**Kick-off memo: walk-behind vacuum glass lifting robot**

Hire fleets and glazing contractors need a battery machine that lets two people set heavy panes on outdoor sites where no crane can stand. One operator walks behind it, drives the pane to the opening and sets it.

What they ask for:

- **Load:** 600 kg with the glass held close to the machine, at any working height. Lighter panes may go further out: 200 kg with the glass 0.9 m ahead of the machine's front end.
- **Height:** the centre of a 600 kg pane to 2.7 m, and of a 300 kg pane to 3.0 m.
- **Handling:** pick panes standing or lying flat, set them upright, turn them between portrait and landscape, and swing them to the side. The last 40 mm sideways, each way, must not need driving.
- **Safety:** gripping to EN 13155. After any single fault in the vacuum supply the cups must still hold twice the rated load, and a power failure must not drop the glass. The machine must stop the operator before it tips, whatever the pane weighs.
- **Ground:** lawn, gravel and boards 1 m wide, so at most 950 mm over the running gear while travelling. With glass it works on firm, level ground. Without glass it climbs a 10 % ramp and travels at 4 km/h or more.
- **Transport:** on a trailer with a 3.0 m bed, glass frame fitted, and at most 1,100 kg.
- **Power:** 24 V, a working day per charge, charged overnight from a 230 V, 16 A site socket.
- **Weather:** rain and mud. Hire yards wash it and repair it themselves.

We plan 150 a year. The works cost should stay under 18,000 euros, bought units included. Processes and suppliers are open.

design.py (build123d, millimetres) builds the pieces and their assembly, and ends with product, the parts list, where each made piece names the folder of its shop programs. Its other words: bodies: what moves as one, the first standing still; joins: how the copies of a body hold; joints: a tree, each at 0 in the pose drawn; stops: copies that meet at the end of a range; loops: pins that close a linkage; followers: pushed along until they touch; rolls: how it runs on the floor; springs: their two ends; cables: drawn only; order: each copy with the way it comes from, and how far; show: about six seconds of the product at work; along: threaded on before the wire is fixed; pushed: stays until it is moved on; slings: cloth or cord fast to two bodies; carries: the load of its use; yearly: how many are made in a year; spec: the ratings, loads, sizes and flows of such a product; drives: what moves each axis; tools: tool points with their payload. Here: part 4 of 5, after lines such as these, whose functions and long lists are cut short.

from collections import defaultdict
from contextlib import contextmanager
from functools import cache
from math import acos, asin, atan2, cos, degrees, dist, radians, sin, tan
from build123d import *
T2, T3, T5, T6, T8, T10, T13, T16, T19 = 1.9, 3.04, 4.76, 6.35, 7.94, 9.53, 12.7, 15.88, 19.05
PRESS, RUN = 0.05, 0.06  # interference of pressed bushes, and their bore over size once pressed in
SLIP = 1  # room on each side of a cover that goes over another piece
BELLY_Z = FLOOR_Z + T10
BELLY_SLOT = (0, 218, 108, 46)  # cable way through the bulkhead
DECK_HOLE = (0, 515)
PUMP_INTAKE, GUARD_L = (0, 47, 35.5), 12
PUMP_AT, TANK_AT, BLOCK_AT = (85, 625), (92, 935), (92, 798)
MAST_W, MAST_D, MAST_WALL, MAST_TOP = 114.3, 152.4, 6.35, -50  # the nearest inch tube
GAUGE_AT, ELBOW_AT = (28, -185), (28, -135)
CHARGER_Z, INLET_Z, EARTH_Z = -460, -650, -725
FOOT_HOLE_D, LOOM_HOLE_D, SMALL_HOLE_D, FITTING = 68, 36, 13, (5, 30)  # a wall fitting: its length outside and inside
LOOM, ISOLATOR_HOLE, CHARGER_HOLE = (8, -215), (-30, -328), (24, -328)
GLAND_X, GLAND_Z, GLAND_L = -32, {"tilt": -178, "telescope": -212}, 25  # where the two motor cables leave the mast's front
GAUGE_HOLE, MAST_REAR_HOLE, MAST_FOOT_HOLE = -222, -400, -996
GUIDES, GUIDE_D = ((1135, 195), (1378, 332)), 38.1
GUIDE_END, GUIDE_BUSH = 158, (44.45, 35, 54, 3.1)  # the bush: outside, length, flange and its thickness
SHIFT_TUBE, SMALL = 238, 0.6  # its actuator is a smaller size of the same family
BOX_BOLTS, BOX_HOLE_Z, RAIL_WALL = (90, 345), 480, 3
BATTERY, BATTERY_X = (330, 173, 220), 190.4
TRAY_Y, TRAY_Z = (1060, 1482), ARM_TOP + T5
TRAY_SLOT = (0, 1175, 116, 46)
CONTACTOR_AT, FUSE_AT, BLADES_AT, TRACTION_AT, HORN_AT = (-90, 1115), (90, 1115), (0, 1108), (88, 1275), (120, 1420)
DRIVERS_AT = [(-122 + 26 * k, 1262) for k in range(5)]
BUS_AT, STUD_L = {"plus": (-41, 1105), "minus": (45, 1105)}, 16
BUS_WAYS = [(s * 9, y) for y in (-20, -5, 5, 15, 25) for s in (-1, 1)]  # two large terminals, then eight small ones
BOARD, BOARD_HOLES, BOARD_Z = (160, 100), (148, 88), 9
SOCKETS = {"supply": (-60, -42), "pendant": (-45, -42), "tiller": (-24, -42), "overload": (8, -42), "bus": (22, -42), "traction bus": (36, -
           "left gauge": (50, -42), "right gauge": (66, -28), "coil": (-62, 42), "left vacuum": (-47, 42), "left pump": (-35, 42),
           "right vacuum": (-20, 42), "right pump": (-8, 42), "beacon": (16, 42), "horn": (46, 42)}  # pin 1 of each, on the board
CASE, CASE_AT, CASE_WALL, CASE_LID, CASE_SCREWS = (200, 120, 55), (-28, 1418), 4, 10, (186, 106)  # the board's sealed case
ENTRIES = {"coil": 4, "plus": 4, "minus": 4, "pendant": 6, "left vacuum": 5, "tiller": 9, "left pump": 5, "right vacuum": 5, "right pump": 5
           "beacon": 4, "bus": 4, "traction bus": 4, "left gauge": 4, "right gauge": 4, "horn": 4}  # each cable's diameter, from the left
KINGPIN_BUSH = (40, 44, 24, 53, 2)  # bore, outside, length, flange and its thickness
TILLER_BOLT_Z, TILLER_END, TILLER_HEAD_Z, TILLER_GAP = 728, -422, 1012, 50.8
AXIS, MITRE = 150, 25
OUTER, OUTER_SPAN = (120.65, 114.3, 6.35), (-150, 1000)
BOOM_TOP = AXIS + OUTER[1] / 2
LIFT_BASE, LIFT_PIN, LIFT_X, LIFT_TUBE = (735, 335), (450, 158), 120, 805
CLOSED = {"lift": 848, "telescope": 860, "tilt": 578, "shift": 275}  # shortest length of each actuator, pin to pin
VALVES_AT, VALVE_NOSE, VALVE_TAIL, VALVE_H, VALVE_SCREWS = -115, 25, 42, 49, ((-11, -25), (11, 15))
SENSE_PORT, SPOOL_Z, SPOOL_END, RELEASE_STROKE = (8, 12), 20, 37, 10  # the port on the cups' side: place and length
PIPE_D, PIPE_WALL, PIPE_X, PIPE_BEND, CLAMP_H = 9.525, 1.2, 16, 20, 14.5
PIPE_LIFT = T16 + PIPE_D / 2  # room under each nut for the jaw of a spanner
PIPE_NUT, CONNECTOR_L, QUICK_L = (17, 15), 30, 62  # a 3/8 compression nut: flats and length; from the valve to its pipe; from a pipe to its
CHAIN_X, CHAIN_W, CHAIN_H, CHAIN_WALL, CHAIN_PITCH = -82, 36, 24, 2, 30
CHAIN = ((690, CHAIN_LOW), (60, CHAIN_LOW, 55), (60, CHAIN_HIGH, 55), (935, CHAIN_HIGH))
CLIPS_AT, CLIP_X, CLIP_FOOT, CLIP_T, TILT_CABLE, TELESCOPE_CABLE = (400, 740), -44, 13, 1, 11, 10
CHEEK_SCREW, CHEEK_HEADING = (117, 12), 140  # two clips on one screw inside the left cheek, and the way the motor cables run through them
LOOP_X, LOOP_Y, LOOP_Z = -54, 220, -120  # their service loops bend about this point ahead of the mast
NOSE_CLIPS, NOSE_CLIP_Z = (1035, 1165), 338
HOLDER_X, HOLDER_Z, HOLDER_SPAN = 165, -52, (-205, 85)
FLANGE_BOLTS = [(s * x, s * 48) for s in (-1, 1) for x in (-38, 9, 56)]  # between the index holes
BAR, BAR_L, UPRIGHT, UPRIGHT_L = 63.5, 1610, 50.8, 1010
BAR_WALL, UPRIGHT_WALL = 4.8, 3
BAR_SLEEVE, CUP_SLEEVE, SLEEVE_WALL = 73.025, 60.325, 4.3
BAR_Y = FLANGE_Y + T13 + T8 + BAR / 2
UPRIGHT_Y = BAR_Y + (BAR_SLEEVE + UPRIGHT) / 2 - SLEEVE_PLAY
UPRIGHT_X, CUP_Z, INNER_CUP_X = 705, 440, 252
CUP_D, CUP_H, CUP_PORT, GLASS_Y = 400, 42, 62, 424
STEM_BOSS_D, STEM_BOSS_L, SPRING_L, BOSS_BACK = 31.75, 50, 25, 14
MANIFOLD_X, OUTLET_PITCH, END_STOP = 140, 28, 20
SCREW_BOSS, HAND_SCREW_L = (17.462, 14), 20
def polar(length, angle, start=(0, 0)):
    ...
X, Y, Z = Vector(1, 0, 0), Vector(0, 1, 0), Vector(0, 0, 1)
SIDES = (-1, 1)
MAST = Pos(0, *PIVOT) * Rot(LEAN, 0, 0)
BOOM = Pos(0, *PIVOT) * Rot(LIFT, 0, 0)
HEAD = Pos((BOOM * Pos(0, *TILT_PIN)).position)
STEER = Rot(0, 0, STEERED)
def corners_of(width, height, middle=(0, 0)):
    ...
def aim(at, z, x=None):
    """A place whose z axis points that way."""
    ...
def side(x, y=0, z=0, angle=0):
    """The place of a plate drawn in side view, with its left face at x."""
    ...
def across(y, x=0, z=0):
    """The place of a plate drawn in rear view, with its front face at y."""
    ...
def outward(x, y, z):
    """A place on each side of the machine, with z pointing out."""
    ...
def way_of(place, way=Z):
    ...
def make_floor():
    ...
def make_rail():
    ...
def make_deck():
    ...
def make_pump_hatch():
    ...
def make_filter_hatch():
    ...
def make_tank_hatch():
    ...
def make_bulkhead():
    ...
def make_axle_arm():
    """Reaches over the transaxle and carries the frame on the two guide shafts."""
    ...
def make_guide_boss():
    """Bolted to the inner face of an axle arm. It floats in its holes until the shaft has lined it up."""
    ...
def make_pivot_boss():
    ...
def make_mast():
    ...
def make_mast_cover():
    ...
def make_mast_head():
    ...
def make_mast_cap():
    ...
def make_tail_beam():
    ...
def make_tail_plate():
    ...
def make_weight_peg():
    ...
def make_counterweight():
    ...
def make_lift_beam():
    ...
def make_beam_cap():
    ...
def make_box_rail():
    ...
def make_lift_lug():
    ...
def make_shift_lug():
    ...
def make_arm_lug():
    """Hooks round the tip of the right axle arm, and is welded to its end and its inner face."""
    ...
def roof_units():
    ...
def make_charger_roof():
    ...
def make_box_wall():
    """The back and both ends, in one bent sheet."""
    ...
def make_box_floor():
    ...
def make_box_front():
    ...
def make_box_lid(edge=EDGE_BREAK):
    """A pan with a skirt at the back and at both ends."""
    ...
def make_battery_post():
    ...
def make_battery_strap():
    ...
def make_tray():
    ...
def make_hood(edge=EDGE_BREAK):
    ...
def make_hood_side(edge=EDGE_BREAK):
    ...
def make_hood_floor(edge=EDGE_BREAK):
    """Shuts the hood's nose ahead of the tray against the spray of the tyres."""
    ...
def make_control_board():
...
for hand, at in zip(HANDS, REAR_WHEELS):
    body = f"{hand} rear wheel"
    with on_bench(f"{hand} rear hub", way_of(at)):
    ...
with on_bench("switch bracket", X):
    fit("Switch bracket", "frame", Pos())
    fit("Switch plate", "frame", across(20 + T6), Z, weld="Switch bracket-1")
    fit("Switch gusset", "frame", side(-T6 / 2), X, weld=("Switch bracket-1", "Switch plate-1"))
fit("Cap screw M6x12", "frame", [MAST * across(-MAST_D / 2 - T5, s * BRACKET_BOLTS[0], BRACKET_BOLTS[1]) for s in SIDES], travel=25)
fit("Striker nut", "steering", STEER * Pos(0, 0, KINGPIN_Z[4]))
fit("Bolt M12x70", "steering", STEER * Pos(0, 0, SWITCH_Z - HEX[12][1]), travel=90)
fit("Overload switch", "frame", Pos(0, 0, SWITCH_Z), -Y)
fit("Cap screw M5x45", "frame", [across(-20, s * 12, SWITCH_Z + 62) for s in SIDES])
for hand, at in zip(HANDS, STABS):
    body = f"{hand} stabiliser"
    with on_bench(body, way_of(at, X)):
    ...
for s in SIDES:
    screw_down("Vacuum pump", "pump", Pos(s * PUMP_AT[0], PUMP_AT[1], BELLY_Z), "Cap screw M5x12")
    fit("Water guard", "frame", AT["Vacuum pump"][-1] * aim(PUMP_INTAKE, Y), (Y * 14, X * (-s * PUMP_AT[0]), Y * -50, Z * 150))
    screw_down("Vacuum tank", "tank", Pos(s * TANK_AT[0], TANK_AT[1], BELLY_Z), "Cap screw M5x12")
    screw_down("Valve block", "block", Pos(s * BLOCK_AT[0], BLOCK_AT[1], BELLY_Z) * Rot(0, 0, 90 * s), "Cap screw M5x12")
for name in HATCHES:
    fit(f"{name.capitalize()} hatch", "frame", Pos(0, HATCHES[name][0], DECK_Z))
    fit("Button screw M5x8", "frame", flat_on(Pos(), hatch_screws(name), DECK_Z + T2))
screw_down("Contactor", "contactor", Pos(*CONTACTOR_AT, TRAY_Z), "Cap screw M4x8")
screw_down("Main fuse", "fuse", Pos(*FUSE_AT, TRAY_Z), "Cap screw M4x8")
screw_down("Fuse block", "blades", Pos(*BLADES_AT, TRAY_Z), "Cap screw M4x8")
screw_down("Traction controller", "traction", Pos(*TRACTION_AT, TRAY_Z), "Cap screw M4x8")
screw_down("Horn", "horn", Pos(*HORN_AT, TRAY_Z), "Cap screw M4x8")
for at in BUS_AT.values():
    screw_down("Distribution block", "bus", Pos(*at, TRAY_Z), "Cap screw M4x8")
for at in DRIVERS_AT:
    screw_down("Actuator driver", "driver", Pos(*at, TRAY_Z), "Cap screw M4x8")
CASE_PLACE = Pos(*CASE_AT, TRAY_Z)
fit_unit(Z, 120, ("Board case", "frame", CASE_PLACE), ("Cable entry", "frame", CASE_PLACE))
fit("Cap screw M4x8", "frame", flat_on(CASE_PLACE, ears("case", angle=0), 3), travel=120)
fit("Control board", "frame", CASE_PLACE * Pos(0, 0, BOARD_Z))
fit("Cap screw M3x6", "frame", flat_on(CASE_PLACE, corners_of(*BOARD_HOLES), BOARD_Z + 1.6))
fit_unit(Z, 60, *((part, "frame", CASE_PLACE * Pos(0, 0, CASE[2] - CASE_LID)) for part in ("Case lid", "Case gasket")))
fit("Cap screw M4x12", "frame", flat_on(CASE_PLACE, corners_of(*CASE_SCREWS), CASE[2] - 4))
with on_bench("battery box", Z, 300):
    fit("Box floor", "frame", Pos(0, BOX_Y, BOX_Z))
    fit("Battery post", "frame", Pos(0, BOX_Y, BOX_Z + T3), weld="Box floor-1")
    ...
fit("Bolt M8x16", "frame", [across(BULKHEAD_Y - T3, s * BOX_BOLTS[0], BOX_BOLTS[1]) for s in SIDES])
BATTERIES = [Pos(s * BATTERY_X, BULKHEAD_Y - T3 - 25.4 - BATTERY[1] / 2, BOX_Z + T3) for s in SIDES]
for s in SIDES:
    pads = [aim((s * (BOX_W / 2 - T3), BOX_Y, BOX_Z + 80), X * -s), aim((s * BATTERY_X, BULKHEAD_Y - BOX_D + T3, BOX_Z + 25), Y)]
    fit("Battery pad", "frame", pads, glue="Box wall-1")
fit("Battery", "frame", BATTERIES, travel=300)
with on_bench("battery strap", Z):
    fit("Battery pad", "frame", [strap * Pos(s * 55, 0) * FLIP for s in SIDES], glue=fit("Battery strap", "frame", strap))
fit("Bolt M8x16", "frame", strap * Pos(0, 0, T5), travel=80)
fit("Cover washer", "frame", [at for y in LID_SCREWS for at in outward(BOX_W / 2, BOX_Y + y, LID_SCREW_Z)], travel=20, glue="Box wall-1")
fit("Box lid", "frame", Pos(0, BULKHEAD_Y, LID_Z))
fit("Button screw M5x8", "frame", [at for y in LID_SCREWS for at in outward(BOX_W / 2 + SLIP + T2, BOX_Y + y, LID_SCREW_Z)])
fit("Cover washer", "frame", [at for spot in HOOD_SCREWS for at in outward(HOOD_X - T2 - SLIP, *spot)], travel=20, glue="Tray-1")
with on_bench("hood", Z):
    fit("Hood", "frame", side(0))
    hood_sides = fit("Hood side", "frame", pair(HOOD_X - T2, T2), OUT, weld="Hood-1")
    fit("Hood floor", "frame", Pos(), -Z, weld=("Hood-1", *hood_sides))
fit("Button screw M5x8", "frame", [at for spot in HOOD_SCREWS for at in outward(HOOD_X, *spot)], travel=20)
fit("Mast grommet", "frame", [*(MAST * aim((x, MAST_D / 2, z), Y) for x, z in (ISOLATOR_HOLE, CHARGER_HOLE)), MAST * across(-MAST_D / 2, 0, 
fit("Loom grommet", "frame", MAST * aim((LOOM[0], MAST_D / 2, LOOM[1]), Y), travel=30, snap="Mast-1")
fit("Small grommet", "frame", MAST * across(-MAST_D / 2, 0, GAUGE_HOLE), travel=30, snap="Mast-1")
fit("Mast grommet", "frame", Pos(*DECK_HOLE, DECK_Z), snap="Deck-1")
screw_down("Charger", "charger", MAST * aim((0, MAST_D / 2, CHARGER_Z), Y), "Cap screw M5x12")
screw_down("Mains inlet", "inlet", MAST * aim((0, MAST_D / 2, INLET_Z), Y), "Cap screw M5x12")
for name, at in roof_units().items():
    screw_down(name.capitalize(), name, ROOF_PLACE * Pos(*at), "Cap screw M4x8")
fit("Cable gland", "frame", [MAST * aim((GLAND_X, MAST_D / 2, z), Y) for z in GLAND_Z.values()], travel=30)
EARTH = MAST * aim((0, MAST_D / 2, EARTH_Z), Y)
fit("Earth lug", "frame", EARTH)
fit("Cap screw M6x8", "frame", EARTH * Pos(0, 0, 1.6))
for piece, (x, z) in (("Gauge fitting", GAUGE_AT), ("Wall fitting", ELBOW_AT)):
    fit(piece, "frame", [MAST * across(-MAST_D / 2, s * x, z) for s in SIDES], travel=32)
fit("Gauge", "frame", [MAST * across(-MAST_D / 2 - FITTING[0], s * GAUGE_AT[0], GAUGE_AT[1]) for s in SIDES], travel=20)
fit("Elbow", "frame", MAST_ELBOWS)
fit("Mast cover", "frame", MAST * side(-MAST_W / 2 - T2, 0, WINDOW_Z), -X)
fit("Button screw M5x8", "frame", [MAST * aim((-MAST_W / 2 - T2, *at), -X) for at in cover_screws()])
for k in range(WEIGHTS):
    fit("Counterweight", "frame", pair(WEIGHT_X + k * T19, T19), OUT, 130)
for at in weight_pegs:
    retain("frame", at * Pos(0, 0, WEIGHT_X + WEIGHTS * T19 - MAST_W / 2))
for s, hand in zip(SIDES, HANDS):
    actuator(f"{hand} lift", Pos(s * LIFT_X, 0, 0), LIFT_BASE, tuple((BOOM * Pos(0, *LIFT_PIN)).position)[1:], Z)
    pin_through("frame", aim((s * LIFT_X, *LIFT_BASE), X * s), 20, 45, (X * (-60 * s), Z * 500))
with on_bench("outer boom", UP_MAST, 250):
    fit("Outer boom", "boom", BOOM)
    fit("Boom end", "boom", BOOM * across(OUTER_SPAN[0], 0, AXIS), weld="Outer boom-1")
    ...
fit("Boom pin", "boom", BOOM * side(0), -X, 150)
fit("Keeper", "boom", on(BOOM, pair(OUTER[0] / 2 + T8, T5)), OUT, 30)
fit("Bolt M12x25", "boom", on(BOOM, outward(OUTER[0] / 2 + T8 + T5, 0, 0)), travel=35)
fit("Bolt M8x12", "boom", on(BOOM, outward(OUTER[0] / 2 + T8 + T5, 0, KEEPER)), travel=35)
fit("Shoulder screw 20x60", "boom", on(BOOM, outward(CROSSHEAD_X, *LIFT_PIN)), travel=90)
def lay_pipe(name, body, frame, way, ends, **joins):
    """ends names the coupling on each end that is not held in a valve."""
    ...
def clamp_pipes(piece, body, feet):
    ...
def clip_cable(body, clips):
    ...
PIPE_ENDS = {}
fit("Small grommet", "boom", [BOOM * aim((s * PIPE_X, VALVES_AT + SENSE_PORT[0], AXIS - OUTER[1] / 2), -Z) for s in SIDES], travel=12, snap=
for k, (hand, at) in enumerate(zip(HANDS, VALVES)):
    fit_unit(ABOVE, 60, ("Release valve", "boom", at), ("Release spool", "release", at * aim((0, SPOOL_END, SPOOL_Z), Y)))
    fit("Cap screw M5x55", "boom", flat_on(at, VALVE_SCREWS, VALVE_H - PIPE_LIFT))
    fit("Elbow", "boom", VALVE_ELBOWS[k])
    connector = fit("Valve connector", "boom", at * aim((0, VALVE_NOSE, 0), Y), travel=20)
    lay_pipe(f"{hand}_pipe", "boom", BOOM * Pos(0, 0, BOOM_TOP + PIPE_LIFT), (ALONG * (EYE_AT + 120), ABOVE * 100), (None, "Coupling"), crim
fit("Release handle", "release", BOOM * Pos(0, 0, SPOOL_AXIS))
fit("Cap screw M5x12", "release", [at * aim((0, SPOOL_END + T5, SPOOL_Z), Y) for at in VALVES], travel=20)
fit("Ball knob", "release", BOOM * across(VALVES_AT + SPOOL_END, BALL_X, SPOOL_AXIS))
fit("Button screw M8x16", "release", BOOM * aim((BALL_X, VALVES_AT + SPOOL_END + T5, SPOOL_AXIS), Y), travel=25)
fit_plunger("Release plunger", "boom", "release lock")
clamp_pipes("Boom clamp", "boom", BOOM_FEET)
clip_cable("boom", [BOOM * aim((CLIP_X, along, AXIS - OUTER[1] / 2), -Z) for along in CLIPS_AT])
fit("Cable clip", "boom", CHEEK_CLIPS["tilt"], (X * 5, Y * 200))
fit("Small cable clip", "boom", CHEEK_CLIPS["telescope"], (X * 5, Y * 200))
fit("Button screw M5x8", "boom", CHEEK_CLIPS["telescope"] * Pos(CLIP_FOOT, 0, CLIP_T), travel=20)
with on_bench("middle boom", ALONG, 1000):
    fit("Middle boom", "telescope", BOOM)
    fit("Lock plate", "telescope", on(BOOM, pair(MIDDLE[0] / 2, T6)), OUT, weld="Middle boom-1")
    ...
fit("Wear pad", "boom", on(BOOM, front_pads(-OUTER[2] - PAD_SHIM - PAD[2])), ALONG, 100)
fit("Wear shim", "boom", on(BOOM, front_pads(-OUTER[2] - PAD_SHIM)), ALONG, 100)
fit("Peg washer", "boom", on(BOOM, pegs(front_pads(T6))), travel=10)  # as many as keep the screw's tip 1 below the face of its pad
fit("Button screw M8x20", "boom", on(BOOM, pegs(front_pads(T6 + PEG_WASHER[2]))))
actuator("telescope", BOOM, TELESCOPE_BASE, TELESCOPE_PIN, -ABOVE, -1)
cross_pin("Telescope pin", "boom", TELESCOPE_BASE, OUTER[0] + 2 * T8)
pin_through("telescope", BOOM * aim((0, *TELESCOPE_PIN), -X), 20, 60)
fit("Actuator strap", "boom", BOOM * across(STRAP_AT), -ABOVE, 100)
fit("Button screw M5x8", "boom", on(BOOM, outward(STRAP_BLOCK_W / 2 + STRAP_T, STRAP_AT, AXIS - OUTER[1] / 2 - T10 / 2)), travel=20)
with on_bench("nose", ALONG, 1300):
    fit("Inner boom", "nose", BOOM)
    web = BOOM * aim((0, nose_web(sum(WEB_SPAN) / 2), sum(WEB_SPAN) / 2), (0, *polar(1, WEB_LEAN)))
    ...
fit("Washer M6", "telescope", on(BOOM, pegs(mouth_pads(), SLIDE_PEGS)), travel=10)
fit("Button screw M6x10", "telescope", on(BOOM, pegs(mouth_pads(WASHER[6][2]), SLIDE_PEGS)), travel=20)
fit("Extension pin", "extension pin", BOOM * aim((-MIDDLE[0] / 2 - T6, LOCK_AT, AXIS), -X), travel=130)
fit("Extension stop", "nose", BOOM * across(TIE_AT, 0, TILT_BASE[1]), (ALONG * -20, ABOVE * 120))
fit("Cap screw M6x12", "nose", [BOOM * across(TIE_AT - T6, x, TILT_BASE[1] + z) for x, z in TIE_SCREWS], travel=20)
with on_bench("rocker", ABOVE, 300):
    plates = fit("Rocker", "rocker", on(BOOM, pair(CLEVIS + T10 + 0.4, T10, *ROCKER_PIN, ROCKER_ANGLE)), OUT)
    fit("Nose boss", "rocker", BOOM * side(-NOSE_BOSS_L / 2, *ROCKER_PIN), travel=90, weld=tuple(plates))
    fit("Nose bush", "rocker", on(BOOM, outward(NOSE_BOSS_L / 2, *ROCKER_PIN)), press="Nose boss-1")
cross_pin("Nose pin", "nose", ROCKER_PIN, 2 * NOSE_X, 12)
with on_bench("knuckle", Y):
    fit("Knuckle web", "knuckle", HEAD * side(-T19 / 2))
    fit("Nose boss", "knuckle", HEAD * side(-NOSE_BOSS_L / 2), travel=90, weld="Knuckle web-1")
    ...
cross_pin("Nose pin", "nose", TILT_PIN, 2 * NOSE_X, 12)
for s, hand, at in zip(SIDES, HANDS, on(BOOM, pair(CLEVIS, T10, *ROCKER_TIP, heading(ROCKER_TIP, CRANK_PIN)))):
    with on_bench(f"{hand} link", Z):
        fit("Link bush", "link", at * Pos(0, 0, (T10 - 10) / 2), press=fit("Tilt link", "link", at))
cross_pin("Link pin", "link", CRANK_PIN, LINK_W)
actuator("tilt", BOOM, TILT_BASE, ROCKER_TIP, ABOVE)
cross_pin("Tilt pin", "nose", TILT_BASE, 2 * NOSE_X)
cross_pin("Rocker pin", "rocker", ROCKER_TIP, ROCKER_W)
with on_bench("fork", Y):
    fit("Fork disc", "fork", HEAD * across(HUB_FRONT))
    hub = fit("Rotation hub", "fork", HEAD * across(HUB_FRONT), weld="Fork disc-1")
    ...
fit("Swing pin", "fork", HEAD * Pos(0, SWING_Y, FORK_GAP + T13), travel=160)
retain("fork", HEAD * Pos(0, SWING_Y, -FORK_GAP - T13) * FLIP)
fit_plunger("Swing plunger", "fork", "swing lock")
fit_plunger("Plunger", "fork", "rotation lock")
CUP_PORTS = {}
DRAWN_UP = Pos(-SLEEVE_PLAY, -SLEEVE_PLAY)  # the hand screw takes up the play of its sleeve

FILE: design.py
def fit_sleeve(piece, at, tube, wall):
    copy = fit(piece, "yoke", at * DRAWN_UP)
    fit("Screw boss", "yoke", at * aim(CORNER * (to_corner(tube, wall) + 1.5), CORNER), weld=copy)
    return copy


def hand_screw(at, tube, wall):
    fit("Hand screw", "yoke", at * aim(CORNER * (to_corner(tube, wall) + HAND_SCREW_L), CORNER), travel=30)


def cup_holder(name, at, piece, size, tube, boss_way, way, travel, port):
    """A sleeve with a boss on its side."""
    inner = piece == "Bar sleeve"
    reach = (size + STEM_BOSS_D) / 2 + way_of(at, DRAWN_UP.position).dot(boss_way)
    axis = at.position + boss_way * reach + Y * (BOSS_BACK if inner else -BOSS_BACK)
    cup = aim((axis.X, HEAD.position.Y + GLASS_Y - CUP_H, axis.Z), Y, Vector(port).normalized())
    with on_bench(f"{name} cup", way, travel):
        fit("Stem boss", "yoke", aim(axis - Y * (STEM_BOSS_L / 2), Y), boss_way, weld=fit_sleeve(piece, at, *tube))
        fit("Cup spring", "yoke", aim(axis + Y * (STEM_BOSS_L / 2), Y))
        fit("Long stem" if inner else "Cup stem", "yoke", cup, travel=100)
        retain("yoke", aim(axis - Y * (STEM_BOSS_L / 2), -Y), 8)
        fit_unit(Y, 60, *((f"Cup {part}", "yoke", cup) for part in ("plate", "seal")))
        CUP_PORTS[name] = cup * Pos(CUP_PORT, 0, 12) * FLIP
        fit("Elbow", "yoke", CUP_PORTS[name], travel=15)
    hand_screw(at, *tube)


with on_bench("crossbar", Y):
    fit("Crossbar", "yoke", HEAD * Pos(0, BAR_Y, 0))
    fit("Crossbar plate", "yoke", HEAD * across(BAR_Y - BAR / 2), weld="Crossbar-1")
fit("Bolt M12x20", "yoke", [HEAD * aim((x, BAR_Y - BAR / 2, z), Y) for x, z in FLANGE_BOLTS], travel=90)
MANIFOLDS = [HEAD * Pos(s * MANIFOLD_X, BAR_Y, -BAR / 2) * FLIP for s in SIDES]
fit("Manifold", "yoke", MANIFOLDS)
fit("Cap screw M5x25", "yoke", [HEAD * Pos(x, BAR_Y, -BAR / 2 - 20) * FLIP for x in manifold_screws()])
for s, hand in zip(SIDES, HANDS):
    cup_holder(f"{hand} inner", HEAD * side(s * INNER_CUP_X, BAR_Y), "Bar sleeve", BAR_SLEEVE, (BAR, BAR_WALL), Z * -s, X * s, 750, (1, 0, -0.2 if s < 0 else -2))
    sleeve_place = HEAD * side(s * UPRIGHT_X, BAR_Y)
    with on_bench(f"{hand} upright", X * s):
        upright = fit("Upright", "yoke", HEAD * Pos(s * UPRIGHT_X, UPRIGHT_Y, 0) * Rot(0, 90 - 90 * s, 0), Y, weld=fit_sleeve("Bar sleeve", sleeve_place, BAR, BAR_WALL))
    hand_screw(sleeve_place, BAR, BAR_WALL)
    for k, level in zip(SIDES, ("lower", "upper")):
        at = HEAD * Pos(s * UPRIGHT_X, UPRIGHT_Y, k * CUP_Z) * Rot(0, 90 - 90 * s, 0)
        cup_holder(f"{hand} {level}", at, "Cup sleeve", CUP_SLEEVE, (UPRIGHT, UPRIGHT_WALL), X * s, Z * k, 300, (0, 0, -k))
        fit("Upright plug", "yoke", HEAD * aim((s * UPRIGHT_X, UPRIGHT_Y, k * UPRIGHT_L / 2), Z * k), press=upright)
        fit("Upright stop", "yoke", HEAD * across(UPRIGHT_Y, s * UPRIGHT_X, k * (UPRIGHT_L / 2 - END_STOP)), press=upright)
    fit("Crossbar stop", "yoke", HEAD * across(BAR_Y, s * (BAR_L / 2 - END_STOP)), travel=80, press="Crossbar-1")
fit("Crossbar plug", "yoke", on(HEAD, outward(BAR_L / 2, BAR_Y, 0)), press="Crossbar-1")

# Cable and vacuum lines to the head
clip_cable("nose", [BOOM * aim((-NOSE_X, along, NOSE_CLIP_Z), -X, -Z) for along in NOSE_CLIPS])
for name in ("upper_pipe", "lower_pipe"):
    lay_pipe(name, "nose", BOOM * side(-NOSE_X - PIPE_LIFT), -X, ("Coupling", "Quick coupling"))
clamp_pipes("Nose clamp", "nose", NOSE_FEET)
fit("Drag chain", "boom", BOOM * side(CHAIN_X), -X, 200)
for body, (along, above) in (("boom", CHAIN[0]), ("nose", CHAIN[-1])):
    fit("Button screw M5x8", body, BOOM * Pos(CHAIN_X, along + 22, above - CHAIN_H / 2 + CHAIN_WALL), travel=20)
PENDANT = BOOM * Pos(HOLDER_X, HOLDER_SPAN[0] + 135, HOLDER_Z + T3)
fit_unit(ABOVE, 60, ("Pendant", "boom", PENDANT), ("Stop button", "boom", PENDANT * Pos(0, 105, 32)))
JOINS.append(["Pendant-1", "Pendant holder-1", "rests"])


# ---------------------------------------------------------------- Cables and hoses


def via(body, frame, *points):
    return [(body, (frame * Pos(point)).position) for point in points]


def fixed(*points):
    return via("frame", Pos(), *points)


def cable(d, route, finish="black rubber", bend=None):
    """Runs along the route, and takes each corner in a curve that starts at most bend before it."""
    ways = [b[1] - a[1] for a, b in zip(route, route[1:])]
    through = []
    for k, ((near, a), (far, b), way) in enumerate(zip(route, route[1:], ways)):
        first, last, unit = k == 0, k == len(ways) - 1, way.normalized()
        cut = min(bend or 5 * d, way.length / (1 if first or last else 2))
        ends = [(near, a + unit * (0 if first else cut)), (far, b - unit * (0 if last else cut))]
        if (ends[1][1] - ends[0][1]).length < 3:
            ends = ends[1:] if last else ends[:1]
        through += [[body, [round(c, 2) for c in at], [round(c, 4) for c in unit]] for body, at in ends]
    return {"d": d, "finish": finish, "through": through}


def jumper(a, b, height):
    """Between two terminals under the hood."""
    return fixed(a, (*a[:2], height), (*b[:2], height), b)


def to_belly(terminal, column, row, height=485):
    """Down through the tray and back through the bulkhead, in a lane of its own."""
    x, v = LANE * column, LANE * row
    y = TRAY_SLOT[1] + v
    return fixed(terminal, (*terminal[:2], height), (x, y, height), (x, y, 290 - v / 2), (x, 1095, BELLY_SLOT[1] - v))


def up_mast(column, row, top):
    x, v = LANE * column, LANE * row
    return fixed((x, 520, BELLY_SLOT[1] - v)) + via("frame", MAST, (x, -v, MAST_FOOT_HOLE - v), (x, -v, top - 90))


def out_of_mast(terminal, column, row, hole, face, height=485):
    """From the hood to a grommet in the mast's front (1) or back (-1)."""
    return to_belly(terminal, column, row, height) + up_mast(column, row, hole[1]) + via("frame", MAST, (hole[0], 0, hole[1]), (hole[0], face * 120, hole[1]))


def through_chain(x, beyond=65):
    (start, low), (back, *_), (end, high) = CHAIN[0], CHAIN[1], CHAIN[-1]
    bend = [(x, *polar(59, angle, (back + 57, (low + high) / 2))) for angle in range(255, 90, -30)]
    return via("boom", BOOM, (x, start + 60, low), *bend) + via("nose", BOOM, (x, end + beyond, high))


def gland(name, copy, k=1):
    """Into the end of an actuator's motor."""
    return via(f"{name} case", AT[f"{name.split()[-1].capitalize()} actuator drive"][copy], (0, 75 * k, 160 * k + 160), (0, 75 * k, 160 * k + 98))


def looped_cable(name, d, terminal, row, onward):
    """From the hood to its gland in the mast, in a free service loop to its clip on the cheek, and onward along the boom."""
    z, clip, way = GLAND_Z[name], (CHEEK_CLIPS[name] * Pos(0, 0, d / 2 + 1.2)).position, way_of(BOOM, (0, *polar(1, CHEEK_HEADING)))
    radius = LOOP_Z - z
    corner = radius * tan(radians(22.5))
    loop = [(LOOP_X, LOOP_Y + corner, z), (LOOP_X, LOOP_Y + radius, LOOP_Z - corner), (LOOP_X, LOOP_Y + radius, LOOP_Z)]
    lead = cable(d, to_belly(terminal, -0.5, row) + up_mast(-0.5, row, z) + via("frame", MAST, (GLAND_X, 12, z), (GLAND_X, 135, z), *loop))
    lead["through"] += cable(d, [("boom", clip + way * 3), ("boom", clip + way * 1.8 * d)] + onward)["through"]
    return lead


def ferrule(body, elbow, straight=50):
    return via(body, elbow, (42, 0, 15), (42 + straight, 0, 15))


def coupling(body, name, end, straight=25, length=32):
    return via(body, PIPE_ENDS[name][end], (0, 0, length), (0, 0, length + straight))


def driver(k, socket):
    """Socket -1 is the motor's, 0 the supply's, 1 the bus."""
    return DRIVERS_AT[k][0], DRIVERS_AT[k][1] + 26 * socket, TRAY_Z + 68


def entry(name):
    """Behind the board's case, where that cable turns up."""
    x, z = entry_hole(name)
    return CASE_AT[0] + x, CASE_AT[1] - CASE[1] / 2 - 26, TRAY_Z + z


def board_cable(name, route, finish="black rubber", bend=None):
    """From its socket over the board and through the entry plate, and on along a route that starts at its entry."""
    (x, z), socket, over = entry_hole(name), SOCKETS.get(name, SOCKETS["supply"]), CASE[2] - 11
    inside = [(*socket, over), (x, -15, over)] if socket[1] > 0 else [(*socket, z)]
    return cable(ENTRIES[name], via("frame", CASE_PLACE, (*socket, BOARD_Z + 1.6), *inside, (x, -42, z), (x, -CASE[1] / 2, z)) + route, finish, bend)


def bus(name, way):
    return BUS_AT[name][0] + BUS_WAYS[way][0], BUS_AT[name][1] + BUS_WAYS[way][1], TRAY_Z + 38


def pole(battery, s):
    return tuple((BATTERIES[battery] * Pos(s * 125, 50, BATTERY[2] + 8)).position)


def battery_lead(battery, terminal):
    s = SIDES[battery]
    start, x = pole(battery, s), s * BOX_BOLTS[0]
    return fixed(start, (*start[:2], 535), (x + s * 20, 1010, 530), (x, 1026, BOX_HOLE_Z), (x, 1075, BOX_HOLE_Z), (*terminal[:2], 498), terminal)


LANE, CLIP_Z, NOSE_CLIP_X = 11, AXIS - OUTER[1] / 2 - TILT_CABLE / 2 - 1.2, -NOSE_X - TILT_CABLE / 2 - 1.2
RED_HOSE, BLUE_HOSE = "#c01828 plastic", "#1c2c6c plastic"
FUSE_IN, FUSE_OUT = ((FUSE_AT[0], FUSE_AT[1] + y, TRAY_Z + 30 + STUD_L) for y in (-25, 25))
CONTACTOR_IN, CONTACTOR_OUT = ((CONTACTOR_AT[0], CONTACTOR_AT[1] + y, TRAY_Z + 65 + STUD_L) for y in (-16, 16))

CONTROL_IN, CONTROL_OUT, CHARGE_IN, CHARGE_OUT = ((x, y, TRAY_Z + 30 + STUD_L) for x, y in corners_of(16, 28, BLADES_AT))
COIL = (CONTACTOR_AT[0] - 18, CONTACTOR_AT[1], TRAY_Z + 65)
MINUS, PLUS, MOTOR_A, MOTOR_B = ((TRACTION_AT[0] + x, TRACTION_AT[1] - 50, TRAY_Z + 45 + STUD_L) for x in (-30, -10, 10, 30))
TRACTION_PLUG = (TRACTION_AT[0], TRACTION_AT[1] + 50, TRAY_Z + 55)

# Rails
#   24 V battery, 25 mm2: two 12 V 100 Ah in series, slow 175 A main fuse, isolator
#   230 V mains, 2 A: inlet to the charger, its earth to a stud on the mast; the charger feeds 15 A through a 25 A fuse, and its relay blocks travel
#   24 V control, 10 A: from ahead of the contactor to the control board, so that pumps and alarms run on in a stop; there each pump, the alarms,
#     the pendant, the tiller head and the logic have a fuse of their own
#   24 V drives, 250 A: behind the contactor, whose coil is wired through the pendant's stop button alone; a plus and a minus block give each lead its own terminal
#   5 V logic, 1 A: the board's regulator
# Loads
#   traction motor 80 A (230 A peak): 250 A controller, two 25 mm2 leads; its brake and Hall encoder: the same controller, one cable
#   lift 2 x 25 A, tilt 25 A (33 A peak), telescope 20 A, shift 5 A: a 40 A driver each on its own 6 mm2 pair, one cable with motor, Hall and end switch cores;
#     the motor cores are 4 mm2 to the tilt, 2.5 mm2 to lift and telescope
#   pumps 2 x 1.7 A: each wired from its fuse through its own vacuum switch, one cable to the switch and one to the pump; the logic only watches them
#   horn, beacon: a switch each on the control board, which is on unless the logic keeps pulsing it off; one cable each
#   tiller head 24 V, overload switch, two gauge transmitters: inputs of the control board, which carries a slope sensor of its own;
#     pendant, drivers, controller and the tiller's display hang on its CAN bus
# With a pane on the cups
#   each pump runs from -75 to -80 kPa on its own switch; the gauges read the cups, past the release valves
#   if either gauge falls short of -70 kPa, horn, beacon and tiller lamp warn, and the boom only lowers and draws in; the horn's own cell sounds it if its supply fails
#   if the logic dies, the pumps run on, horn and beacon start within half a second, and the drivers, without its enable, still lower and draw in from the pendant;
#     the second contact of the overload switch then stops the lift drivers, over a core of their bus cable that passes the logic by;
#     they heed it only without the enable, so that the lift can otherwise run back
#   travel is held to 0.8 km/h, to 0.4 once the lift's Hall pulses put the boom above 30 degrees, and starts and stops at 0.3 m/s2
#   if the overload switch opens, horn, beacon and tiller lamp warn and all drives stop; only drawing in, and running back the move that tripped it, stay free
#   the same holds once the slope sensor reads 2 degrees
CABLES = [
    cable(10, jumper(pole(0, 1), pole(1, -1), 535)),
    cable(10, battery_lead(1, FUSE_IN), "red rubber"),
    cable(10, battery_lead(0, bus("minus", 0))),
    *(cable(10, out_of_mast(terminal, -1.5, row, (ISOLATOR_HOLE[0] + s * 5.2, ISOLATOR_HOLE[1]), 1, 500)[:-1]
            + via("frame", ROOF_PLACE * Pos(*roof_units()["isolator"]), (s * 5.2, 0, -33), (s * 5.2, 0, 0)), "red rubber")
      for terminal, row, s in ((FUSE_OUT, -1, 1), (CONTACTOR_IN, 0, -1))),
    cable(10, jumper(CONTACTOR_OUT, bus("plus", 0), 503), "red rubber"),
    cable(10, jumper(bus("plus", 1), PLUS, 490), "red rubber"),
    cable(10, jumper(bus("minus", 1), MINUS, 482)),
    *(cable(5, jumper(bus("plus", 9 - k), driver(k, -0.15), 492), "red rubber") for k in range(5)),
    *(cable(5, jumper(bus("minus", 9 - k), driver(k, 0.15), 484)) for k in range(5)),
    *(cable(3, jumper(driver(k, 1.15), driver(k + 1, 0.85), 475)) for k in range(4)),
    cable(4, jumper(CONTACTOR_IN, CONTROL_IN, 490), "red rubber"),
    board_cable("plus", jumper(entry("plus"), CONTROL_OUT, 502), "red rubber"),
    cable(5, jumper(FUSE_OUT, CHARGE_IN, 462), "red rubber"),
    board_cable("minus", jumper(entry("minus"), bus("minus", 4), 490)),
    board_cable("coil", jumper(entry("coil"), COIL, 480)),
    board_cable("bus", jumper(entry("bus"), driver(4, 1.15), 475)),
    board_cable("traction bus", jumper(entry("traction bus"), TRACTION_PLUG, 465)),
    board_cable("horn", jumper(entry("horn"), (HORN_AT[0] - 16, HORN_AT[1], TRAY_Z + 33), 458)),
    *(cable(d, to_belly(terminal, column, 0)[:3] + fixed((LANE * column, TRAY_SLOT[1], 335)) + via("axle", Pos(), (x, 1262, 335), (x, 1300, 267), (x, 1363, 267), (x, 1382, 248.3)))
      for d, terminal, column, x in ((10, MOTOR_A, -3.45, -60), (10, MOTOR_B, -4.4, -72), (6, TRACTION_PLUG, 3.5, -50))),
    cable(6, to_belly(driver(4, -1), 4.3, 0)[:3] + fixed((LANE * 4.3, TRAY_SLOT[1], 371), (20, 1300, 372), (-95, 1466, 372)) + gland("shift", 0, SMALL)),
    *(cable(10, to_belly(driver(k, -1), 2.5 * s, -1) + fixed((2.5 * s * LANE, 620, 229), (5.2 * s, 560, 212), (5.2 * s, DECK_HOLE[1], 212), (5.2 * s, DECK_HOLE[1], 300), (70 * s, 540, 640))
            + gland(f"{hand} lift", k), bend=60) for k, (s, hand) in enumerate(zip(SIDES, HANDS))),
    *(board_cable(f"{hand} pump", to_belly(entry(f"{hand} pump"), 2.5 * s, 0, 475) + fixed((2.5 * s * LANE, 640, 218), (s * PUMP_AT[0], PUMP_AT[1] - 25, 236), (s * PUMP_AT[0], PUMP_AT[1] - 25, BELLY_Z + 69)))
      for s, hand in zip(SIDES, HANDS)),
    *(board_cable(f"{hand} vacuum", to_belly(entry(f"{hand} vacuum"), 2.5 * s, 1, 470) + fixed((2.5 * s * LANE, BLOCK_AT[1], 207), (s * (BLOCK_AT[0] - 25), BLOCK_AT[1], 207))) for s, hand in zip(SIDES, HANDS)),
    *(cable(5, out_of_mast(terminal, 1.5, row, (CHARGER_HOLE[0] + s * 4, CHARGER_HOLE[1] - 4), 1) + via("frame", MAST, (CHARGER_HOLE[0] + s * 4, 120, CHARGER_Z + 92)), finish)
      for terminal, row, s, finish in ((CHARGE_OUT, -1.2, 1, "red rubber"), (bus("minus", 3), -0.6, -1, "black rubber"))),
    cable(7, via("frame", MAST, (29, 105, INLET_Z), (58, 105, INLET_Z), (58, 105, CHARGER_Z - 92))),
    cable(3, via("frame", MAST, (15, 105, INLET_Z - 30), (15, 105, EARTH_Z)) + via("frame", EARTH, (16, 0, 3), (6, 0, 1.6)), "#a0c020 plastic"),
    cable(3, out_of_mast(TRACTION_PLUG, 0.5, -1, (CHARGER_HOLE[0] - 5, CHARGER_HOLE[1] + 3), 1, 472) + via("frame", MAST, (CHARGER_HOLE[0] - 12, 120, CHARGER_Z + 92))),
    board_cable("beacon", out_of_mast(entry("beacon"), 1.5, 0, (CHARGER_HOLE[0], CHARGER_HOLE[1] + 4), 1, 478)
          + via("frame", ROOF_PLACE * Pos(*roof_units()["beacon"]), (0, 0, -29), (0, 0, 0))),
    *(board_cable(f"{hand} gauge", out_of_mast(entry(f"{hand} gauge"), 0.25 * s, 1.7, (2.1 * s, GAUGE_HOLE), -1, 468)[:-1]
            + via("frame", MAST, (2.1 * s, -100, GAUGE_HOLE), (s * GAUGE_AT[0], -100, GAUGE_HOLE), (s * GAUGE_AT[0], -100, GAUGE_AT[1] - 23))) for s, hand in zip(SIDES, HANDS)),
    board_cable("overload", out_of_mast(entry("overload"), 0.5, 1, (5, MAST_REAR_HOLE), -1) + fixed((68, 70, 760), (68, 10, 880), (20, 5, 880)), bend=60),
    board_cable("tiller", out_of_mast(entry("tiller"), -0.5, 1, (-4, MAST_REAR_HOLE), -1) + fixed((-105, 90, 720), (-125, -50, 695))
          + via("steering", STEER, (-10, -120, 680), (0, -185, 745), (0, -330, TILLER_HEAD_Z), (0, TILLER_END - T8, TILLER_HEAD_Z)), bend=70),
    looped_cable("telescope", TELESCOPE_CABLE, driver(2, -1), -1,
          via("boom", BOOM, (-48, 109, 63), (-42, 131, CLIP_Z), (-42, 165, CLIP_Z), (-42, 235, CLIP_Z), (-58, 320, 52), (-58, 460, 52)) + gland("telescope", 0)),
    looped_cable("tilt", TILT_CABLE, driver(3, -1), 0,
          via("boom", BOOM, (LOOP_X, 88, 55), (LOOP_X, 115, CLIP_Z), (LOOP_X, 155, CLIP_Z), (LOOP_X, 270, CLIP_Z), (CLIP_X, 340, CLIP_Z), (CLIP_X, 780, CLIP_Z), (CHAIN_X, 840, CLIP_Z), (CHAIN_X, 840, 170), (CHAIN_X, 780, 198))
          + through_chain(CHAIN_X, 35) + via("nose", BOOM, (NOSE_CLIP_X, 1005, NOSE_CLIP_Z), (NOSE_CLIP_X, NOSE_CLIPS[0], NOSE_CLIP_Z), (NOSE_CLIP_X, 1225, NOSE_CLIP_Z), (-25, 1225, 420), (0, 1130, 400))
          + gland("tilt", 0)),
    board_cable("pendant", out_of_mast(entry("pendant"), 0.5, 0, (6, LOOM[1] - 10), 1) + via("frame", MAST, (95, 110, -210)) + fixed((130, 60, 760), (165, -90, 720))
          + via("boom", PENDANT, (0, -190, -40), (0, -175, 16), (0, -135, 16)), "grey rubber", 120),
]

# Each vacuum circuit: pump, filter block, tank, release valve, pipes, drag chain, manifold, and cups on a diagonal; a tube leads back from the valve's outlet to the gauge
for k, (s, hand, colour, top_pipe, nose_pipe) in enumerate(zip(SIDES, HANDS, (RED_HOSE, BLUE_HOSE), ("left_pipe", "right_pipe"), ("upper_pipe", "lower_pipe"))):
    outlets = [via("yoke", MANIFOLDS[k], (s * x, 0, 32), (s * x, 0, 85)) for x in (OUTLET_PITCH, 0, -OUTLET_PITCH)]
    socket, port, lane, loom = FITTING[1] - MAST_D / 2, VALVES_AT + SENSE_PORT[0], 34 + 9 * k, (4 + 6 * k, LOOM[1] + 9 - 7 * k)
    inner_way = [(-110, 345, -20), (-130, 335, -120)] if s < 0 else [(300, 330, -235), (170, 280, -210)]
    cross_way = [(200, 223, -150), (560, 245, -150), (760, 250, -225)] if s < 0 else [(-60, 250, -130), (-270, 250, -80), (-760, 245, -235)]
    CABLES += [
        cable(8, fixed((s * PUMP_AT[0], PUMP_AT[1] + PUMP_INTAKE[1] + GUARD_L, 175), (s * PUMP_AT[0], BLOCK_AT[1] - 18, 175)), colour),
        cable(8, fixed((s * TANK_AT[0], BLOCK_AT[1] + 18, BELLY_Z + 49), (s * TANK_AT[0], TANK_AT[1] - 60, BELLY_Z + 49)), colour),
        cable(8, fixed((s * (BLOCK_AT[0] - 29), BLOCK_AT[1], 175), (1.5 * s * LANE, BLOCK_AT[1] - 10, 180), (1.5 * s * LANE, 700, 207)) + up_mast(1.5 * s, 1, GAUGE_AT[1])
              + via("frame", MAST, (s * 42, 10, GAUGE_AT[1] - 30), (s * ELBOW_AT[0], 10, ELBOW_AT[1]), (s * ELBOW_AT[0], socket, ELBOW_AT[1])), colour),
        cable(6, via("boom", BOOM, (s * PIPE_X, port, BOOM_TOP - SENSE_PORT[1]), (s * PIPE_X, port, 62), (lane, -68, 70), (lane, -40, 87), (lane, 105, 87), (lane, 105, -10))
              + via("frame", MAST, (lane, 112, -150), (loom[0], 120, loom[1]), (loom[0], 40, loom[1]), (s * GAUGE_AT[0], -10, GAUGE_AT[1]), (s * GAUGE_AT[0], socket, GAUGE_AT[1]))),
        cable(14, ferrule("frame", MAST_ELBOWS[k]) + fixed((-290 + 65 * k, -15 - 15 * k, 1095)) + ferrule("boom", VALVE_ELBOWS[k])[::-1], bend=200),
        cable(7, coupling("boom", top_pipe, 1)[:1] + through_chain(CHAIN_X - 10 * s) + coupling("nose", nose_pipe, 0)[::-1], colour),
        cable(10, coupling("nose", nose_pipe, 1, 150, QUICK_L) + via("yoke", HEAD, (20 + 110 * s, 20, -420), (s * MANIFOLD_X + 20, 170, -330))
              + via("yoke", MANIFOLDS[k], (0, 110, 10), (0, 26, 10)), colour, 200),
        cable(10, outlets[0] + via("yoke", HEAD, (s * 290, 215, -100), (s * 470, 210, -55), (s * 660, 210, 50), (s * 750, 290, 220))
              + ferrule("yoke", CUP_PORTS[f"{hand} upper"])[::-1], colour, 200),
        cable(10, outlets[1] + via("yoke", HEAD, *inner_way) + ferrule("yoke", CUP_PORTS[f"{hand} inner"])[::-1], colour, 200),
        cable(10, outlets[2] + via("yoke", HEAD, *cross_way) + ferrule("yoke", CUP_PORTS[f"{HANDS[1 - k]} lower"])[::-1], colour, 200),
    ]


if __name__ == "__main__":
    assembly = Compound(children=[
        AT["Floor"][0] * make_floor(),  # Floor-1
        AT["Mast"][0] * make_mast(),  # Mast-1
        *[at * make_rail() for at in AT["Rail"]],  # Rail
        AT["Bulkhead"][0] * make_bulkhead(),  # Bulkhead-1
        *[at * make_lower_leaf() for at in AT["Lower leaf"]],  # Lower leaf
        *[at * make_stop_post() for at in AT["Stop post"]],  # Stop post
        *[at * make_upper_leaf() for at in AT["Upper leaf"]],  # Upper leaf
        AT["Deck"][0] * make_deck(),  # Deck-1
        *[at * make_axle_arm() for at in AT["Axle arm"]],  # Axle arm
        *[at * make_guide_boss() for at in AT["Guide boss"]],  # Guide boss
        *[at * make_ring(*WASHER[10]) for at in AT["Washer M10"]],  # Washer M10
        *[at * make_cap_screw(10, 35) for at in AT["Cap screw M10x35"]],  # Cap screw M10x35
        *[at * make_arm_lug() for at in AT["Arm lug"]],  # Arm lug
        *[at * make_shift_lug() for at in AT["Shift lug"]],  # Shift lug
        AT["Tray"][0] * make_tray(),  # Tray-1
        AT["Lift beam"][0] * make_lift_beam(),  # Lift beam-1
        *[at * make_beam_cap() for at in AT["Beam cap"]],  # Beam cap
        *[at * make_lift_lug() for at in AT["Lift lug"]],  # Lift lug
        *[at * make_box_rail() for at in AT["Box rail"]],  # Box rail
        AT["Tail beam"][0] * make_tail_beam(),  # Tail beam-1
        AT["Steering housing"][0] * make_steering_housing(),  # Steering housing-1
        *[at * make_steering_stop() for at in AT["Steering stop"]],  # Steering stop
        AT["Tail plate"][0] * make_tail_plate(),  # Tail plate-1
        *[at * make_weight_peg() for at in AT["Weight peg"]],  # Weight peg
        *[at * make_mast_head() for at in AT["Mast head"]],  # Mast head
        AT["Pivot boss"][0] * make_pivot_boss(),  # Pivot boss-1
        AT["Mast cap"][0] * make_mast_cap(),  # Mast cap-1
        AT["Charger roof"][0] * make_charger_roof(),  # Charger roof-1
        AT["Belly grommet"][0] * make_slot_grommet(T13, *BELLY_SLOT[2:]),  # Belly grommet-1
        AT["Tray grommet"][0] * make_slot_grommet(T5, *TRAY_SLOT[2:]),  # Tray grommet-1
        AT["Foot grommet"][0] * make_grommet(T6, FOOT_HOLE_D),  # Foot grommet-1
        *[at * make_flanged_bush(GUIDE_D + RUN, *GUIDE_BUSH) for at in AT["Guide bush"]],  # Guide bush
        *[at * make_flanged_bush(30, 34, 28, 45) for at in AT["Pivot bush"]],  # Pivot bush
        *[at * make_guide_shaft() for at in AT["Guide shaft"]],  # Guide shaft
        AT["Transaxle"][0] * make_transaxle(),  # Transaxle-1
        *[at * make_half_shaft() for at in AT["Half shaft"]],  # Half shaft
        *[at * make_carrier_plate() for at in AT["Carrier plate"]],  # Carrier plate
        *[at * make_mudguard() for at in AT["Mudguard"]],  # Mudguard
        *[at * make_ring(*WIDE_WASHER[12]) for at in AT["Wide washer M12"]],  # Wide washer M12

        *[at * make_bolt(12, 25) for at in AT["Bolt M12x25"]],  # Bolt M12x25
        *[at * make_bolt(10, 25) for at in AT["Bolt M10x25"]],  # Bolt M10x25
        AT["Shift actuator drive"][0] * make_actuator_drive(SMALL),  # Shift actuator drive-1
        AT["Shift actuator tube"][0] * make_actuator_tube(SHIFT_TUBE, SMALL),  # Shift actuator tube-1
        AT["Shift actuator rod"][0] * make_actuator_rod(CLOSED["shift"], SMALL),  # Shift actuator rod-1
        *[at * make_shoulder_screw(12, 40) for at in AT["Shoulder screw 12x40"]],  # Shoulder screw 12x40
        *[at * make_lock_nut(10) for at in AT["Lock nut M10"]],  # Lock nut M10
        AT["Bumper"][0] * make_bumper(),  # Bumper-1
        *[at * make_ring(8.2, 20, SLIP) for at in AT["Bumper shim"]],  # Bumper shim
        *[at * make_button_screw(8, 16) for at in AT["Button screw M8x16"]],  # Button screw M8x16
        *[at * make_key() for at in AT["Key"]],  # Key
        *[at * make_front_hub() for at in AT["Front hub"]],  # Front hub
        *[at * make_rim() for at in AT["Rim"]],  # Rim
        *[at * make_tyre() for at in AT["Tyre"]],  # Tyre
        *[at * make_bolt(12, 16) for at in AT["Bolt M12x16"]],  # Bolt M12x16
        *[at * make_flanged_bush(*KINGPIN_BUSH) for at in AT["Kingpin bush"]],  # Kingpin bush
        AT["Kingpin"][0] * make_kingpin(),  # Kingpin-1
        AT["Rear axle"][0] * make_rear_axle(),  # Rear axle-1
        AT["Spring seat"][0] * make_spring_seat(),  # Spring seat-1
        AT["Tail spring"][0] * make_tail_spring(),  # Tail spring-1
        AT["Spring plate"][0] * make_spring_plate(),  # Spring plate-1
        AT["Kingpin nut"][0] * make_shaft_nut(35, 52, 11),  # Kingpin nut-1
        AT["Tiller boss"][0] * make_tiller_boss(),  # Tiller boss-1
        *[at * make_tiller_plate() for at in AT["Tiller plate"]],  # Tiller plate
        AT["Tiller flange"][0] * make_tiller_flange(),  # Tiller flange-1
        AT["Cap screw M10x80"][0] * make_cap_screw(10, 80),  # Cap screw M10x80-1
        AT["Tiller head"][0] * make_tiller_head(),  # Tiller head-1
        AT["Belly button"][0] * make_belly_button(),  # Belly button-1
        AT["Tiller display"][0] * make_tiller_display(),  # Tiller display-1
        *[at * make_throttle() for at in AT["Throttle"]],  # Throttle
        *[at * make_tiller_key() for at in AT["Tiller key"]],  # Tiller key
        *[at * make_cap_screw(8, 20) for at in AT["Cap screw M8x20"]],  # Cap screw M8x20
        *[at * make_rear_hub() for at in AT["Rear hub"]],  # Rear hub
        *[at * make_wheel_bearing_outer() for at in AT["Wheel bearing outer"]],  # Wheel bearing outer
        *[at * make_wheel_bearing_inner() for at in AT["Wheel bearing inner"]],  # Wheel bearing inner
        *[at * make_hub_spacer() for at in AT["Hub spacer"]],  # Hub spacer
        *[at * make_hub_collar() for at in AT["Hub collar"]],  # Hub collar
        *[at * make_lock_nut(20) for at in AT["Lock nut M20"]],  # Lock nut M20
        AT["Switch bracket"][0] * make_switch_bracket(),  # Switch bracket-1
        AT["Switch plate"][0] * make_switch_plate(),  # Switch plate-1
        AT["Switch gusset"][0] * make_switch_gusset(),  # Switch gusset-1
        *[at * make_cap_screw(6, 12) for at in AT["Cap screw M6x12"]],  # Cap screw M6x12
        AT["Striker nut"][0] * make_nut(12, 10.8),  # Striker nut-1
        AT["Bolt M12x70"][0] * make_bolt(12, 70),  # Bolt M12x70-1
        AT["Overload switch"][0] * make_overload_switch(),  # Overload switch-1
        *[at * make_cap_screw(5, 45) for at in AT["Cap screw M5x45"]],  # Cap screw M5x45
        *[at * make_stabiliser_arm() for at in AT["Stabiliser arm"]],  # Stabiliser arm
        *[at * make_arm_boss() for at in AT["Arm boss"]],  # Arm boss
        *[at * make_foot_nut() for at in AT["Foot nut"]],  # Foot nut
        *[at * make_latch_lug() for at in AT["Latch lug"]],  # Latch lug
        *[at * make_arm_end() for at in AT["Arm end"]],  # Arm end
        *[at * make_roller_axle() for at in AT["Roller axle"]],  # Roller axle
        *[at * make_roller() for at in AT["Roller"]],  # Roller
        *[at * make_ring(*WIDE_WASHER[8]) for at in AT["Wide washer M8"]],  # Wide washer M8
        *[at * make_screw_foot() for at in AT["Screw foot"]],  # Screw foot
        *[at * make_nut(16, 8) for at in AT["Jam nut"]],  # Jam nut
        *[at * make_foot_knob() for at in AT["Foot knob"]],  # Foot knob
        *[at * make_shoulder_screw(20, 70) for at in AT["Shoulder screw 20x70"]],  # Shoulder screw 20x70
        *[at * make_lock_nut(16) for at in AT["Lock nut M16"]],  # Lock nut M16
        *[at * make_cap_screw(5, 6) for at in AT["Cap screw M5x6"]],  # Cap screw M5x6
        *[at * make_latch_spring() for at in AT["Latch spring"]],  # Latch spring
        *[at * make_latch() for at in AT["Latch"]],  # Latch
        *[at * make_vacuum_pump() for at in AT["Vacuum pump"]],  # Vacuum pump
        *[at * make_cap_screw(5, 12) for at in AT["Cap screw M5x12"]],  # Cap screw M5x12
        *[at * make_water_guard() for at in AT["Water guard"]],  # Water guard
        *[at * make_vacuum_tank() for at in AT["Vacuum tank"]],  # Vacuum tank
        *[at * make_valve_block() for at in AT["Valve block"]],  # Valve block
        AT["Pump hatch"][0] * make_pump_hatch(),  # Pump hatch-1
        *[at * make_button_screw(5, 8) for at in AT["Button screw M5x8"]],  # Button screw M5x8
        AT["Filter hatch"][0] * make_filter_hatch(),  # Filter hatch-1
        AT["Tank hatch"][0] * make_tank_hatch(),  # Tank hatch-1
        AT["Contactor"][0] * make_contactor(),  # Contactor-1
        *[at * make_cap_screw(4, 8) for at in AT["Cap screw M4x8"]],  # Cap screw M4x8
        AT["Main fuse"][0] * make_main_fuse(),  # Main fuse-1
        AT["Fuse block"][0] * make_fuse_block(),  # Fuse block-1
        AT["Traction controller"][0] * make_traction_controller(),  # Traction controller-1
        AT["Horn"][0] * make_horn(),  # Horn-1
        *[at * make_distribution_block() for at in AT["Distribution block"]],  # Distribution block
        *[at * make_actuator_driver() for at in AT["Actuator driver"]],  # Actuator driver
        AT["Board case"][0] * make_board_case(),  # Board case-1
        AT["Cable entry"][0] * make_cable_entry(),  # Cable entry-1
        AT["Case lid"][0] * make_case_lid(),  # Case lid-1
        AT["Case gasket"][0] * make_case_gasket(),  # Case gasket-1
        *[at * make_cap_screw(4, 12) for at in AT["Cap screw M4x12"]],  # Cap screw M4x12
        AT["Control board"][0] * make_control_board(),  # Control board-1
        *[at * make_cap_screw(3, 6) for at in AT["Cap screw M3x6"]],  # Cap screw M3x6
        AT["Box floor"][0] * make_box_floor(),  # Box floor-1
        AT["Battery post"][0] * make_battery_post(),  # Battery post-1
        AT["Box wall"][0] * make_box_wall(),  # Box wall-1
        AT["Box front"][0] * make_box_front(),  # Box front-1
        *[at * make_clinch_nut() for at in AT["Clinch nut"]],  # Clinch nut
        *[at * make_grommet(T3) for at in AT["Box grommet"]],  # Box grommet
        *[at * make_bolt(8, 16) for at in AT["Bolt M8x16"]],  # Bolt M8x16
        *[at * make_battery_pad() for at in AT["Battery pad"]],  # Battery pad
        *[at * make_battery() for at in AT["Battery"]],  # Battery
        AT["Battery strap"][0] * make_battery_strap(),  # Battery strap-1
        *[at * make_ring(5.3, 12, 1.2) for at in AT["Cover washer"]],  # Cover washer
        AT["Box lid"][0] * make_box_lid(),  # Box lid-1
        AT["Hood"][0] * make_hood(),  # Hood-1
        *[at * make_hood_side() for at in AT["Hood side"]],  # Hood side
        AT["Hood floor"][0] * make_hood_floor(),  # Hood floor-1
        *[at * make_grommet(T6) for at in AT["Mast grommet"]],  # Mast grommet
        AT["Loom grommet"][0] * make_grommet(T6, LOOM_HOLE_D),  # Loom grommet-1
        *[at * make_grommet(T6, SMALL_HOLE_D) for at in AT["Small grommet"]],  # Small grommet
        AT["Charger"][0] * make_charger(),  # Charger-1
        AT["Mains inlet"][0] * make_mains_inlet(),  # Mains inlet-1
        AT["Isolator"][0] * make_isolator(),  # Isolator-1
        AT["Beacon"][0] * make_beacon(),  # Beacon-1
        AT["Earth lug"][0] * make_ring(6.4, 12, 1.6),  # Earth lug-1
        AT["Cap screw M6x8"][0] * make_cap_screw(6, 8),  # Cap screw M6x8-1
        *[at * make_wall_fitting(6) for at in AT["Gauge fitting"]],  # Gauge fitting
        *[at * make_wall_fitting(8) for at in AT["Wall fitting"]],  # Wall fitting
        *[at * make_gauge() for at in AT["Gauge"]],  # Gauge
        *[at * make_elbow() for at in AT["Elbow"]],  # Elbow
        AT["Mast cover"][0] * make_mast_cover(),  # Mast cover-1
        *[at * make_counterweight() for at in AT["Counterweight"]],  # Counterweight
        *[at * make_actuator_drive() for at in AT["Lift actuator drive"]],  # Lift actuator drive
        *[at * make_actuator_tube(LIFT_TUBE) for at in AT["Lift actuator tube"]],  # Lift actuator tube
        *[at * make_actuator_rod(CLOSED["lift"]) for at in AT["Lift actuator rod"]],  # Lift actuator rod
        *[at * make_shoulder_screw(20, 45) for at in AT["Shoulder screw 20x45"]],  # Shoulder screw 20x45
        AT["Outer boom"][0] * make_outer_boom(),  # Outer boom-1
        AT["Boom end"][0] * make_boom_end(),  # Boom end-1
        *[at * make_cheek() for at in AT["Cheek"]],  # Cheek
        *[at * make_collar_strap() for at in AT["Collar strap"]],  # Collar strap
        *[at * make_collar_side() for at in AT["Collar side"]],  # Collar side
        *[at * make_crosshead_boss() for at in AT["Crosshead boss"]],  # Crosshead boss
        *[at * make_crosshead_hood() for at in AT["Crosshead hood"]],  # Crosshead hood
        *[at * make_crosshead_web() for at in AT["Crosshead web"]],  # Crosshead web
        AT["Lifting eye"][0] * make_lifting_eye(),  # Lifting eye-1
        *[at * make_clamp_foot() for at in AT["Clamp foot"]],  # Clamp foot
        AT["Release bracket"][0] * make_release_bracket(),  # Release bracket-1
        AT["Strap block"][0] * make_strap_block(),  # Strap block-1
        AT["Chain tray"][0] * make_chain_tray(),  # Chain tray-1
        *[at * make_holder_stay() for at in AT["Holder stay"]],  # Holder stay
        AT["Pendant holder"][0] * make_pendant_holder(),  # Pendant holder-1
        *[at * make_holder_end() for at in AT["Holder end"]],  # Holder end
        AT["Boom pin"][0] * make_boom_pin(),  # Boom pin-1
        *[at * make_keeper() for at in AT["Keeper"]],  # Keeper
        *[at * make_bolt(8, 12) for at in AT["Bolt M8x12"]],  # Bolt M8x12
        *[at * make_shoulder_screw(20, 60) for at in AT["Shoulder screw 20x60"]],  # Shoulder screw 20x60
        *[at * make_release_valve() for at in AT["Release valve"]],  # Release valve
        *[at * make_release_spool() for at in AT["Release spool"]],  # Release spool
        AT["Left pipe"][0] * make_left_pipe(),  # Left pipe-1
        *[at * make_coupling() for at in AT["Coupling"]],  # Coupling
        AT["Right pipe"][0] * make_right_pipe(),  # Right pipe-1
        AT["Release handle"][0] * make_release_handle(),  # Release handle-1
        AT["Ball knob"][0] * make_ball_knob(),  # Ball knob-1
        AT["Release plunger body"][0] * make_plunger_body("release lock"),  # Release plunger body-1
        AT["Release plunger pin"][0] * make_plunger_pin("release lock"),  # Release plunger pin-1
        *[at * make_pipe_clamp() for at in AT["Boom clamp"]],  # Boom clamp
        *[at * make_cap_screw(5, 55) for at in AT["Cap screw M5x55"]],  # Cap screw M5x55
        *[at * make_valve_connector() for at in AT["Valve connector"]],  # Valve connector
        *[at * make_quick_coupling() for at in AT["Quick coupling"]],  # Quick coupling
        *[at * make_cable_clip() for at in AT["Cable clip"]],  # Cable clip
        AT["Small cable clip"][0] * make_cable_clip(TELESCOPE_CABLE),  # Small cable clip-1
        *[at * make_cable_gland() for at in AT["Cable gland"]],  # Cable gland
        *[at * make_button_screw(5, 6) for at in AT["Button screw M5x6"]],  # Button screw M5x6
        AT["Middle boom"][0] * make_middle_boom(),  # Middle boom-1
